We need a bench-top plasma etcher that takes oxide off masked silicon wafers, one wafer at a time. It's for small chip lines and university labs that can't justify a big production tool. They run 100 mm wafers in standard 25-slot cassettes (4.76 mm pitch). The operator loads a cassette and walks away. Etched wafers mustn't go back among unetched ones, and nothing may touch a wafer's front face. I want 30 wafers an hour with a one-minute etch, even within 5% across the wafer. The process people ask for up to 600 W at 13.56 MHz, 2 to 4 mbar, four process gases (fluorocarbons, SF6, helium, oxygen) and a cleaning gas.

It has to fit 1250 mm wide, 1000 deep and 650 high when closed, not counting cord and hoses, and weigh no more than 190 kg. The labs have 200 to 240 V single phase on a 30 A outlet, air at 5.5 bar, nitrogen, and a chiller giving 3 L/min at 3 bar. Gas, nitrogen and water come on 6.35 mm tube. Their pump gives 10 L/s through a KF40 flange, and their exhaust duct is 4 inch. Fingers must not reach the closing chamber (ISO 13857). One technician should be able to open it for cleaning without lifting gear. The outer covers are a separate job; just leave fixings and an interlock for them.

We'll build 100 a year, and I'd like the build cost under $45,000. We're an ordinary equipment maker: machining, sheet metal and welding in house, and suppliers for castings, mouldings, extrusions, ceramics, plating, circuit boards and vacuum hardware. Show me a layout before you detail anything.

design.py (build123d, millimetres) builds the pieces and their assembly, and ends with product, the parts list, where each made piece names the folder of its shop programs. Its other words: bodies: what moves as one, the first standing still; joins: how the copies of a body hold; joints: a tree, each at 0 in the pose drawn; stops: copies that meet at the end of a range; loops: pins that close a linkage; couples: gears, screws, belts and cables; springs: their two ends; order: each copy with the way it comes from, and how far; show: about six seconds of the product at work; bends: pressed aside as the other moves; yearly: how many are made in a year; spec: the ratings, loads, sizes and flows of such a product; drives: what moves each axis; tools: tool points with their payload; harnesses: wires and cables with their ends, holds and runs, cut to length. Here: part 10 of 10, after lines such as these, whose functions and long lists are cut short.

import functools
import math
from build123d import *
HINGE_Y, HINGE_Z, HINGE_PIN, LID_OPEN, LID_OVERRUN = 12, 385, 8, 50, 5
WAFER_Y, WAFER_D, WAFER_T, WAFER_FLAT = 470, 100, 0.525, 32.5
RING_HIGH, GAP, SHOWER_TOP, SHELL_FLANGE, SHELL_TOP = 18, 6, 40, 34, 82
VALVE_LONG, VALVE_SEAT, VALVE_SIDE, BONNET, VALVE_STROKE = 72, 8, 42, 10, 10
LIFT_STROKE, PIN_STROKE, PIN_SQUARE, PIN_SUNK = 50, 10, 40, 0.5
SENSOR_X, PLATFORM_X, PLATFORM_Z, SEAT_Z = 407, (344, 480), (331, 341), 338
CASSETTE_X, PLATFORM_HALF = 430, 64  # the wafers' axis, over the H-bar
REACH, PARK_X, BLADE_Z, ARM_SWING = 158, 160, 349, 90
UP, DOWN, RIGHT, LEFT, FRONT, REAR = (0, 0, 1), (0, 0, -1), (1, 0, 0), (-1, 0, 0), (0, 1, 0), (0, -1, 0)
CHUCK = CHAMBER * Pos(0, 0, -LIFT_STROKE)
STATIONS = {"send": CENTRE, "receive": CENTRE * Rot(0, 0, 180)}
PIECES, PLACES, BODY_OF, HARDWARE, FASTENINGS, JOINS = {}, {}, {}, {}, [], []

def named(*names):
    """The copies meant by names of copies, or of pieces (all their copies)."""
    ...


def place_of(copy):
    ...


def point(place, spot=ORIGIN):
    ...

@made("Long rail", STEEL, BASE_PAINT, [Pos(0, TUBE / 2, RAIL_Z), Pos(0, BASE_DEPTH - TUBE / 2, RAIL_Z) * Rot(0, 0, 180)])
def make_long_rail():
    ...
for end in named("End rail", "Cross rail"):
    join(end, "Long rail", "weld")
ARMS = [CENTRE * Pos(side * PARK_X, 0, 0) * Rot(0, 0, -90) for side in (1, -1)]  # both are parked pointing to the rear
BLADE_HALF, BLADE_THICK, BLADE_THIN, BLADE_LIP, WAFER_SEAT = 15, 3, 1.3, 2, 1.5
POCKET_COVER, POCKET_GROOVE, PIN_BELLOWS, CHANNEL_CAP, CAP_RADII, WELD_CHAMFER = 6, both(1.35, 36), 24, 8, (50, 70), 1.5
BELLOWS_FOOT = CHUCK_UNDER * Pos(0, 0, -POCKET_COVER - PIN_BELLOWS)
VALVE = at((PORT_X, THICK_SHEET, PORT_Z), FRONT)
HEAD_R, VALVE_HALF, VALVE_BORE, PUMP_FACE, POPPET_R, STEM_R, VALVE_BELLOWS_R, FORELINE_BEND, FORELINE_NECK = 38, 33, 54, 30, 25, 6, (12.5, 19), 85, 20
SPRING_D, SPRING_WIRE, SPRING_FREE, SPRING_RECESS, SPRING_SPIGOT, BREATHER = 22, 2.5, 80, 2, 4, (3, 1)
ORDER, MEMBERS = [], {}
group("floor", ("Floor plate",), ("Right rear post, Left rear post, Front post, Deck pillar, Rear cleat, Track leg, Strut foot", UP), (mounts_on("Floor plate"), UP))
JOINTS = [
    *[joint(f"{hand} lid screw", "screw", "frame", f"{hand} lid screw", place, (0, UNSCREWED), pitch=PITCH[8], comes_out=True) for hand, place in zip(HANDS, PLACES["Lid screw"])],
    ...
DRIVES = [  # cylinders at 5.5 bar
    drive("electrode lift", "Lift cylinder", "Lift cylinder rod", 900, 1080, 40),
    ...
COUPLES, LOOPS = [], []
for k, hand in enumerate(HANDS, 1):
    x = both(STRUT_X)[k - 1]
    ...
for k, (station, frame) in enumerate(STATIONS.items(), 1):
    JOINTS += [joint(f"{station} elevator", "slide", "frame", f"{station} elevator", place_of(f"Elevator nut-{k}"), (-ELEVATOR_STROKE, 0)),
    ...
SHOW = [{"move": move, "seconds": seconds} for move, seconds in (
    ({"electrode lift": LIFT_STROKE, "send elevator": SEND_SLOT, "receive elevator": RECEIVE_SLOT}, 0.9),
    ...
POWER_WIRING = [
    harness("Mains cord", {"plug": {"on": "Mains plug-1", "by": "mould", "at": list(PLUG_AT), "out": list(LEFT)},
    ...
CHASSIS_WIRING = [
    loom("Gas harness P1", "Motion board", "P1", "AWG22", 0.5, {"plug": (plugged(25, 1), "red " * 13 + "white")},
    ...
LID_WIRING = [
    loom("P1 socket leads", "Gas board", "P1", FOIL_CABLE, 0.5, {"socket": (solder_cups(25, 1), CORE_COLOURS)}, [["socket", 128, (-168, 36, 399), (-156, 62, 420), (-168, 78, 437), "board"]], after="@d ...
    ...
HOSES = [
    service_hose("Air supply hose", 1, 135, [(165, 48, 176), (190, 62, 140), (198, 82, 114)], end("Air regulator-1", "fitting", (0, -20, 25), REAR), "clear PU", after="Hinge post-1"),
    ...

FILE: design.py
product = {
    "name": "Single-wafer inline RF plasma etcher",
    "yearly": 100,
    "pieces": PIECES,
    "bodies": {body: [copy for copy, on in BODY_OF.items() if on == body] for body in dict.fromkeys(BODY_OF.values())},
    "joins": JOINS,
    "joints": JOINTS,
    "stops": [{"joint": "lid", "at": 0, "between": ["Frame plate-1", "Front post-1"]}, {"joint": "lid", "at": LID_OPEN, "between": ["Gas spring rod-1", "Gas spring tube-1"]},
              {"joint": "electrode lift", "at": LIFT_STROKE, "between": ["Lower electrode-1", "Isolation ring-1"]}],
    "loops": LOOPS,
    "couples": COUPLES,
    "bends": [["Contact fingers-1", "RF shield-1"]],
    "springs": [{"copy": "Pin bellows-1", "from": ["pins", point(BELLOWS_FOOT)], "to": ["electrode", point(BELLOWS_FOOT, (0, 0, PIN_BELLOWS))]},
                *[{"copy": copy, "from": ["poppet", point(place_of(copy))], "to": ["lid", point(VALVE, (0, 0, seat))]}
                  for copy, seat in (("Valve bellows-1", VALVE_LONG), ("Valve spring-1", VALVE_LONG + SPRING_RECESS))]],
    "drives": DRIVES,
    "tools": [*[{"on": f"Arm blade-{k}", "at": point(arm, (REACH, 0, BLADE_Z + WAFER_SEAT)), "payload_kg": 0.03} for k, arm in enumerate(ARMS, 1)],
              *[{"on": f"Cassette platform-{k}", "at": point(frame, (CASSETTE_X, 0, SEAT_Z)), "payload_kg": 1} for k, frame in enumerate(STATIONS.values(), 1)],
              {"on": "Lower electrode-1", "at": point(CHUCK, (0, 0, RING_HIGH)), "payload_kg": 0.03}],
    "harnesses": POWER_WIRING + CHASSIS_WIRING + LID_WIRING + HOSES,
    "order": ORDER,
    "show": SHOW,
    "spec": {
        "grams": 168000,
        "volts": 230, "watts": 1800, "wafer": WAFER_D, "mbar": 0.01, "bar": 5.5, "range_c": [0, 80],
        "meets": ["CF4 plasma", "SF6 plasma", "O2 plasma"],
        "vacuum": named("Chamber shell", "Upper electrode", "Isolation ring", "Lower electrode", "Pocket cover", "Exhaust head", "Head cap", "Foreline", "Valve body", "Valve bonnet"),
        "wetted": named("Gas manifold", "Process gas line", "Cleaning inlet line", "Cleaning gas line", "Vent line", "Upper electrode", "Wafer ring"),
        "flows": [{"of": "process gas", "bar": 1, "in": point(place_of("Gas filter-1"), (0, -18, 0)), "out": point(VALVE, (0, 0, -24)),
                   "open": {"electrode lift": LIFT_STROKE, "vacuum valve": VALVE_STROKE}, "shut": {"electrode lift": LIFT_STROKE, "vacuum valve": 0}},
                  *[{"of": "water", "bar": 3, "bore": 4, **{mouth: point(place_of(f"Water connector-{k}"), (0, 0, 5)) for mouth, k in zip(("in", "out"), loop)}} for loop in ((1, 2), (3, 4))]],
        "mates": [["Valve body-1", "KF40 flange", point(VALVE, (0, 0, -PUMP_FACE)), list(REAR)], ["KF40 stub-2", "KF40 flange"], ["KF40 stub-1", "KF40 flange"], ["KF16 stub-1", "KF16 flange"],
                  ["Wafer ring-1", "wafer pocket 100"], ["Lower electrode-1", "wafer chuck 100"], ["N jack-1", "N jack"], ["Feed jack-1", "7-16 jack"]],
    },
}
